Hand-over after the visit to the network equipment customer.

They sell compact white network devices and want one rack mount bracket kit for them, under one stock number. Installers should use the same kit either to put one device in a 10-inch rack, or to join two side by side so that the pair fills one unit of a 19-inch rack. Today they stock different hardware for each job, and the wrong box goes out.

**The device:** 200 mm wide, 200 mm deep, 1.5 kg. Each side has four M3 threads on a 25 mm square, centred in height, the front pair 7.2 mm behind the front panel. It comes with its own countersunk side screws. It also has short ears for the outer ends of a 19-inch pair: they add 2 mm a side, with slots 11.5 mm out from the device's side.

**The racks:** EIA-310 units, panel height 43.66 mm at most, outer holes 31.75 mm apart, M6 or 10-32 screws.
- 10-inch: panel 254 mm, hole centres 236.5 mm, opening 222 mm. Spacing between the rails can be 3 mm out either way.
- 19-inch: hole centres 465.1 mm, opening 450.85 mm.

**What it must stand:** indoor use, a 250 N sideways shove at the back of a device in the 10-inch rack, and a 40 N push on a plug anywhere along the front of a joined pair.

**What the customer will notice:** fronts of joined devices level within 0.5 mm, and a white finish. Installers carry ordinary hand tools. Any change they make to the kit must go by hand, with no more than 60 N.

**Business:** 20,000 kits a year, under 3 dollars a kit, packed. It would be made in our sheet-metal press shop. A punch there can't be narrower than the sheet is thick.

**Design reasoning**

**What the two racks ask for**

In the 10-inch rack, each side of the device needs an ear reaching (254 − 200)/2 = 27 mm out, with its rack holes at (236.5 − 200)/2 = 18.25 mm.

In the 19-inch rack, the devices' own ears fix the gap between the pair: 465.1 − 400 − 2 × 11.5 = 42.1 mm.

Three loads matter:
- **Shove in the 10-inch rack:** 250 N × 200 mm / 236.5 mm = 211 N fore and aft at each ear.
- **Weight of a joined pair:** 14.7 N per device × 111.5 mm from its rack holes to its centre = 1.64 Nm at the joint.
- **Plug push at the middle of the pair:** 40 N × 465.1 mm / 4 = 4.65 Nm at the joint.

**Design decisions**

1. **The joint is tied at front and rear.** The simplest kit is two L-shaped ears. Across a 42 mm gap, two 27 mm ears overlap by 12 mm and could be screwed together. But that ties the devices at the front only. The plug push then bends one 2 mm sheet, and across its rack slots (30.2 mm of metal, section modulus 20.1 mm³) the stress is about 230 MPa, more than soft steel bears. So each bracket is a U, and two of them nest into a closed tube. The same moment becomes 4.65 Nm / 39.5 mm = 118 N of push and pull in the two laps.

2. **The second flange breaks off.** Behind a 10-inch rail there is only (222 − 200)/2 = 11 mm beside the device. Two flanges short enough to pass would reach 22 mm together and never bridge the gap. The rear flange must therefore be there for one job and gone for the other. A screwed-on flange would add parts and screws to every kit. A break-off line adds none, at the price that the change is final.

3. **One bracket serves every position.** It is symmetrical about mid-height, so it fits left or right. For coupling, one bracket has its ear forward and the other has its long flange forward. Each long flange laps outside the other's ear. One shape means one set of tools, which is the main step towards the 3 dollar aim.

4. **The web length makes the fronts level.** The reversed bracket sits one coated sheet further forward, 2.16 mm. The device holes must be off the web's middle by half of that. With the ear flush with the device front, the hole square is centred about 19.7 mm back, so the web is 2 × 19.67 + 2.16 = 41.5 mm over both flanges. Countersinks inside the U centre the bracket on its screws.

5. **The sheet is 2 mm steel, DC01.** The weakest section of the ear's load path is the web at the front pair of holes. With both countersinks taken out, 30.6 mm remains, with a modulus of 20.4 mm³. The lever from the slots is 17.2 mm, so the shove gives 211 × 17.2 / 20.4 = 178 MPa. I take 220 MPa as yield. DC01 can be as soft as 140 MPa, and the shove would then bend the ear, so the coil is ordered with 220 MPa as its certified minimum, which may cost a little more. Sheet of 1.5 mm would see about 320 MPa. Common hardened aluminium wants a bend radius near its own thickness. That would start the long flange's bend at 37.5 mm, inside the slits of the break-off line, which reach 37.9 mm. Steel takes 1 mm inside.

6. **The break-off line suits a hand.** It runs down the web 4.6 mm from the long flange's outer face, so all four device holes stay with the ear.
   - A blunt V, 0.7 mm deep in each face, leaves a 0.6 mm neck.
   - A slit 5.5 mm deep at each end shortens the neck to 32.4 mm. The slits are 2 mm wide, the narrowest punch allowed.
   - A plain plastic hinge needs 32.4 × 0.6² / 4 × 220 MPa / 40.5 mm = 16 N at the flange's tip, or 35 N if coining hardens the neck to 480 MPa. The narrow notch adds to that, and I estimate 25 to 51 N.
   - From the upper figure, a 0.8 mm neck would need about 90 N, and a neck without slits 68 N.

7. **The long flange is 41.5 mm.** It covers the gap, stopping about 0.5 mm short of the other device. It is also the lever for the break: at the ear's length the force would rise to about 80 N.

8. **The rack slots are 10 × 6.6 mm, long across the rack.** Coated, they leave an M6 screw 1.9 mm each way per ear, and they are 6.44 mm high.

9. **Four M3 × 6 countersunk screws join the laps.** There are two per lap, 10 mm apart, 21 mm from the web's outer face and so at mid-gap. The pair's weight puts 1.64 Nm / 2 laps / 10 mm = 82 N across each screw. The plug push adds 118 / 2 = 59 N, so the worst screw sees 141 N. The threads are cut straight into the ear, since a formed collar would hold it off the rail. Two millimetres gives four pitches. I expect the thread to hold about 2.7 kN, against 2.1 kN for a common 4.8 screw (5.03 mm² × 420 MPa).

**Making 40,000 brackets a year**

- **Blank:** a progressive die pierces the slits and device holes, coins the countersinks and cuts the blank. The countersinks are 1.45 mm deep, under three quarters of the sheet.
- **Score and fold:** a U-die coins both scores and holds the neck while the flanges fold. Bends run across the grain. A cam then pierces the rack slots, so bend scatter does not move them.
- **Coupling holes:** one jig, worked from both outer faces. The ear's pair is drilled and tapped, the long flange's pair drilled and countersunk.
- **Edges:** tumbled. Free corners are R3 and slit mouths R0.5.
- **Finish:** white powder, 0.08 mm, with the threads plugged. The bare height is 43.4 mm to leave room for it.
- **Bought:** DIN 965 M3 × 6 screws, zinc plated, with their heads painted white. Bare zinc would show in the middle of a joined pair's white front.

**Putting it together**

*At the factory:* box two brackets and four screws.

*10-inch rack:*
1. Hold the web and rock the long flange until it breaks off. File the edge.
2. Screw an ear to each side of the device.
3. Screw the ears to the rails.

*19-inch rack:*
1. Screw a whole bracket to each inner side, one of them reversed. The closed tube hides these screws later.
2. Fit the devices' own outer ears.
3. Slide the pair together on a bench, start all four coupling screws, then tighten to 0.5 Nm.
4. Lift the pair in.

**Check against the brief**

| Target | Verdict |
|---|---|
| Height 43.66 mm | Met: 43.56 coated, which leaves 0.1 for scatter |
| 10-inch panel and holes | Met: 254 wide, centres 236.5, slots 31.75 apart; 204.3 wide behind the ears, within the 222 opening |
| Rail spacing 3 mm out | Met: 3.8 mm over both ears |
| 19-inch opening and holes | Met: about 446 wide, centres 465.2 |
| Fronts level within 0.5 mm | Nominally level; scatter to be tested |
| 250 N shove | To be tested: 178 MPa calculated, about 190 with the rails 3 mm wide |
| 40 N plug push, pair's weight | To be tested: I estimate below 200 MPa in the neck, if the laps keep the flange from turning. Were it free, the push alone would give 118 N × 3.6 mm / 1.94 mm³ = 219 MPa, so the joint must be calculated before release |
| Change by hand, 60 N | To be tested: estimate 25 to 51 N. A coil near DC01's upper yield limit of 280 MPa may need more, so the break samples must include one. If it takes over 60 N, the order must cap the yield too |
| White finish | Met on the brackets and the screw heads as supplied; the painted heads come at some extra cost. The broken edge is bare, but faces backwards behind the ear |
| 3 dollars a kit | Not costed; served by one bracket shape, threads in the sheet and screws of a stock size. Tools, press work, coat, screws and packing are still to be priced |

**Trade-offs and open points**

- The neck is the weak place of a joined pair. A 100 N push would rely on its coined hardness. A loose bracket's flange also bends under a firm thumb.
- The scores go 0.35 of the sheet deep, beyond the usual 0.3 for coining, and the slits end 0.6 mm from the bend. The fold may open them. The tool trial must prove both, and each lot needs break samples.
- The nested brackets have no free play, so flange spacing must hold or the screws must pull the laps in. The drawing still needs a tolerance that lets them slide together by hand.
- The rear coupling screws sit about 158 mm in from the back of the devices and need a long screwdriver. We must ask the customer whether installers carry one, and a file for the broken edge.
- The coupling screws have no lock, and the broken edge is bare steel. Both stay open: the screws want a locking patch, and the customer must say whether the edge needs touch-up paint against rust.
- The coat insulates, so the brackets don't earth the devices. The customer has yet to tell us whether each has, or needs, its own earth lead.

design.py (build123d, millimetres) builds the pieces and their assembly, and ends with product, the parts list, where each made piece names the folder of its shop programs. Its other words: bodies: what moves as one, the first standing still; order: each copy with the way it comes from, and how far; stands: false if it is held, hung or bolted down; mounted: what a wall, door or bench holds; beside: lies by the product; part_of: the larger machine; carries: the load of its use; yearly: how many are made in a year; spec: the ratings, loads, sizes and flows of such a product; tools: tool points with their payload.

FILE: design.py
"""Two-way 1U rack mount kit: two U-brackets and four screws, laid out loose.

With the long flange snapped off, each bracket is an ear for a 10-inch rack.
Whole, they nest and couple two devices side by side; the devices' own short ears hold that pair in a 19-inch rack.
"""
from math import atan2, cos, degrees, radians, sin

from build123d import *


# Rack: one EIA-310 unit on 10-inch rails
HEIGHT = 43.4  # with its coat and 0.1 of scatter, within the 43.66 of a 1U panel
SLOT_PITCH = 31.75  # outer two rail holes of a unit
PANEL = 254
RAIL_CENTRES = 236.5
DEVICE = 200  # width of the device that the kit holds

# Bracket
T = 2
COAT = 0.08  # powder
BEND_R = 1  # the tightest that the steel takes
WEB = 41.5  # over both flanges
EAR = (PANEL - DEVICE) / 2 - 2 * COAT
FLANGE = 41.5
CORNER_R = 3
SLOT_L, SLOT_W = 10, 6.6  # for M6 or 10-32 rack screws
SLOT_AT = (RAIL_CENTRES - DEVICE) / 2 - COAT

# Coupling: the long flange of each bracket laps over the ear of the other
JOIN_AT = 21  # half the gap between two devices
JOIN_PITCH = 10
LAP = T + 2 * COAT

# Device holes: off centre by half the lap, so that the fronts of coupled devices are level
DEVICE_PITCH = 25
DEVICE_AT = (WEB - LAP) / 2

# Break-off line
BREAK_AT = 36.9
SCORE_W = 1.1
SCORE_DEPTH, SCORE_SLOPE = 0.7, 60  # a blunt V in each face leaves a neck that a thumb breaks
SLIT_W, SLIT_L = T, 5.5  # as narrow as a punch can be
MOUTH_R = 0.5

# Screw: DIN 965 M3 x 6
THREAD, THREAD_PITCH = 3, 0.5
SCREW_L = 6
HEAD_D, HEAD_H = 5.6, 1.65
POINT = 0.25
RECESS_D, RECESS_W, RECESS_DEPTH, RECESS_SLOPE = 3, 0.7, 1.8, 60  # cross recess H1
CLEARANCE_D, SINK_D = 3.5, 6.4  # with the coat on, they seat the head flush

EDGE = HEIGHT / 2
SLOT_YS = (-SLOT_PITCH / 2, SLOT_PITCH / 2)
JOIN_YS = (-JOIN_PITCH / 2, JOIN_PITCH / 2)
DEVICE_HOLES = [(DEVICE_AT + i * DEVICE_PITCH / 2, j * DEVICE_PITCH / 2) for i in (-1, 1) for j in (-1, 1)]
RIM_H = HEAD_H - (HEAD_D - THREAD) / 2

TURNED = 51
LEAN = degrees(atan2((HEAD_D - THREAD) / 2, SCREW_L - POINT - RIM_H))


def scores():
    """The section of the two scores."""
    with BuildSketch(Plane.XZ) as vees:
        with Locations(Location((BREAK_AT, 0)), Location((BREAK_AT, T), 180)):
            Trapezoid(SCORE_W, SCORE_DEPTH, SCORE_SLOPE, align=(Align.CENTER, Align.MIN))
    return vees.sketch


def make_bracket():
    """The web's outer face lies on z = 0, the ear's on x = 0; y is upright in the rack."""
    with BuildPart() as bracket:
        with BuildSketch(Plane.XZ) as section:
            Polygon((0, EAR), (0, 0), (WEB, 0), (WEB, FLANGE), (WEB - T, FLANGE), (WEB - T, T), (T, T), (T, EAR), align=None)
            fillet(section.vertices().group_by(Axis.Y)[1], BEND_R)
            fillet(section.vertices().group_by(Axis.Y)[0], BEND_R + T)
        extrude(amount=EDGE, both=True)
        fillet(bracket.edges().filter_by(Axis.X).filter_by_position(Axis.Z, EAR, FLANGE), CORNER_R)

        # Ear: rack slots, and coupling holes tapped in the plain sheet, as a collar would hold the ear off the rail;
        with BuildSketch(Plane.YZ):
            with Locations([(y, SLOT_AT) for y in SLOT_YS]):
                SlotOverall(SLOT_L, SLOT_W, rotation=90)
            with Locations([(y, JOIN_AT) for y in JOIN_YS]):
                Circle(THREAD / 2)
        extrude(amount=T, mode=Mode.SUBTRACT)

        # Long flange: coupling holes
        with Locations(Plane.YZ.offset(WEB)), Locations([(y, JOIN_AT) for y in JOIN_YS]):
            CounterSinkHole(CLEARANCE_D / 2, SINK_D / 2, depth=T, counter_sink_angle=90)

        # Web: holes for the device's M3 side screws, countersunk inside the U
        with Locations([(x, y, T) for x, y in DEVICE_HOLES]):
            CounterSinkHole(CLEARANCE_D / 2, SINK_D / 2, depth=T, counter_sink_angle=90)

        # Starter slits with round ends and rounded mouths
        with BuildSketch():
            with Locations((BREAK_AT, -EDGE), (BREAK_AT, EDGE)):
                SlotOverall(2 * SLIT_L, SLIT_W, rotation=90)
        extrude(amount=T, mode=Mode.SUBTRACT)
        corners = bracket.edges().filter_by(Axis.Z).filter_by_position(Axis.X, BREAK_AT - SLIT_W, BREAK_AT + SLIT_W)
        rows = corners.group_by(Axis.Y)
        fillet(rows[0] + rows[-1], MOUTH_R)

        # Scores coined from slit to slit in both faces: the long flange snaps off at the hardened neck between them
        extrude(scores(), amount=EDGE, both=True, mode=Mode.SUBTRACT)
    return bracket.part


def make_screw():
    """The head's top lies on z = 0, the shank points to -z."""
    r, head_r = THREAD / 2, HEAD_D / 2
    with BuildPart() as screw:
        with BuildSketch(Plane.XZ):
            Polygon((0, 0), (0, -SCREW_L), (r - POINT, -SCREW_L), (r, POINT - SCREW_L), (r, -HEAD_H),
                    (head_r, -RIM_H), (head_r, 0), align=None)
        revolve(axis=Axis.Z)
        for plane in (Plane.XZ, Plane.YZ):
            with BuildSketch(plane):
                Trapezoid(RECESS_D, RECESS_DEPTH, RECESS_SLOPE, rotation=180, align=(Align.CENTER, Align.MIN))
            extrude(amount=RECESS_W / 2, both=True, mode=Mode.SUBTRACT)
    return screw.part


if __name__ == "__main__":
    bracket, screw = make_bracket(), make_screw()
    on_rim = Pos(Z=HEAD_D / 2 * cos(radians(LEAN))) * Rot(Y=LEAN - 90) * Pos(Z=RIM_H)
    assembly = Compound(children=[
        Location((0, 0, WEB), (0, 90, 0)) * bracket,  # Bracket-1
        Location((68.5, -2, EDGE), (0, 0, TURNED)) * Rot(X=-90) * bracket,  # Bracket-2
        Location((8.6, -40.1, 0), (180, 0, 0)) * screw,  # Screw-1
        Location((17.2, -40.7, 0), (180, 0, 0)) * screw,  # Screw-2
        Location((19.2, -32.4, 0), (180, 0, 0)) * screw,  # Screw-3
        Location((21.8, -48.7, 0), (0, 0, 30)) * on_rim * screw,  # Screw-4
    ])

BRACKETS = ["Bracket-1", "Bracket-2"]
SCREWS = ["Screw-1", "Screw-2", "Screw-3", "Screw-4"]
SIDEWAYS = [-sin(radians(TURNED)), cos(radians(TURNED)), 0]
product = {
    "name": "Two-way 1U rack mount bracket kit",
    "yearly": 20000,
    "pieces": {
        "Bracket": {"folder": "bracket", "material": "steel DC01, least yield 220 MPa", "finish": "white paint"},  # powder coat
        "Screw": {"bought": "DIN 965 M3x6 countersunk screw, cross recess, zinc plated, head painted white",
                  "material": "steel", "finish": "white paint",  # on the head only
                  "threads": [{"male": True, "d": THREAD, "pitch": THREAD_PITCH, "from": [0, 0, -HEAD_H], "to": [0, 0, -SCREW_L]}]},
    },
    "bodies": {"kit": BRACKETS + SCREWS},  # six loose pieces, of which none moves in service
    # The order only lays the kit out. In use the webs are screwed to the devices first; then the ears go on the
    # rails, or the brackets nest and take two screws in front and two behind
    "order": [{"put": BRACKETS}, {"put": SCREWS, "from": [0, 0, 1], "travel": 50}],
    "stands": False,
    "mounted": BRACKETS,
    "part_of": "rack-mounted network switch",
    "beside": SCREWS,  # loose until two devices are coupled
    "carries": [{"on": ["Bracket-2"], "newtons": 30},
                {"on": ["Bracket-2"], "newtons": 250, "way": SIDEWAYS}],  # the side push that a rack ear must bear
    "spec": {"mates": [["Bracket-2", "rack 10 1U"], ["Bracket-2", f"holes {SLOT_PITCH}"]],
             # The hand grips the device, once four rack screws that are no part of the kit are out
             "swap": {"pull": [-cos(radians(TURNED)), -sin(radians(TURNED)), 0], "grip": "Bracket-2", "tools": True},
             "grams": 140},
}
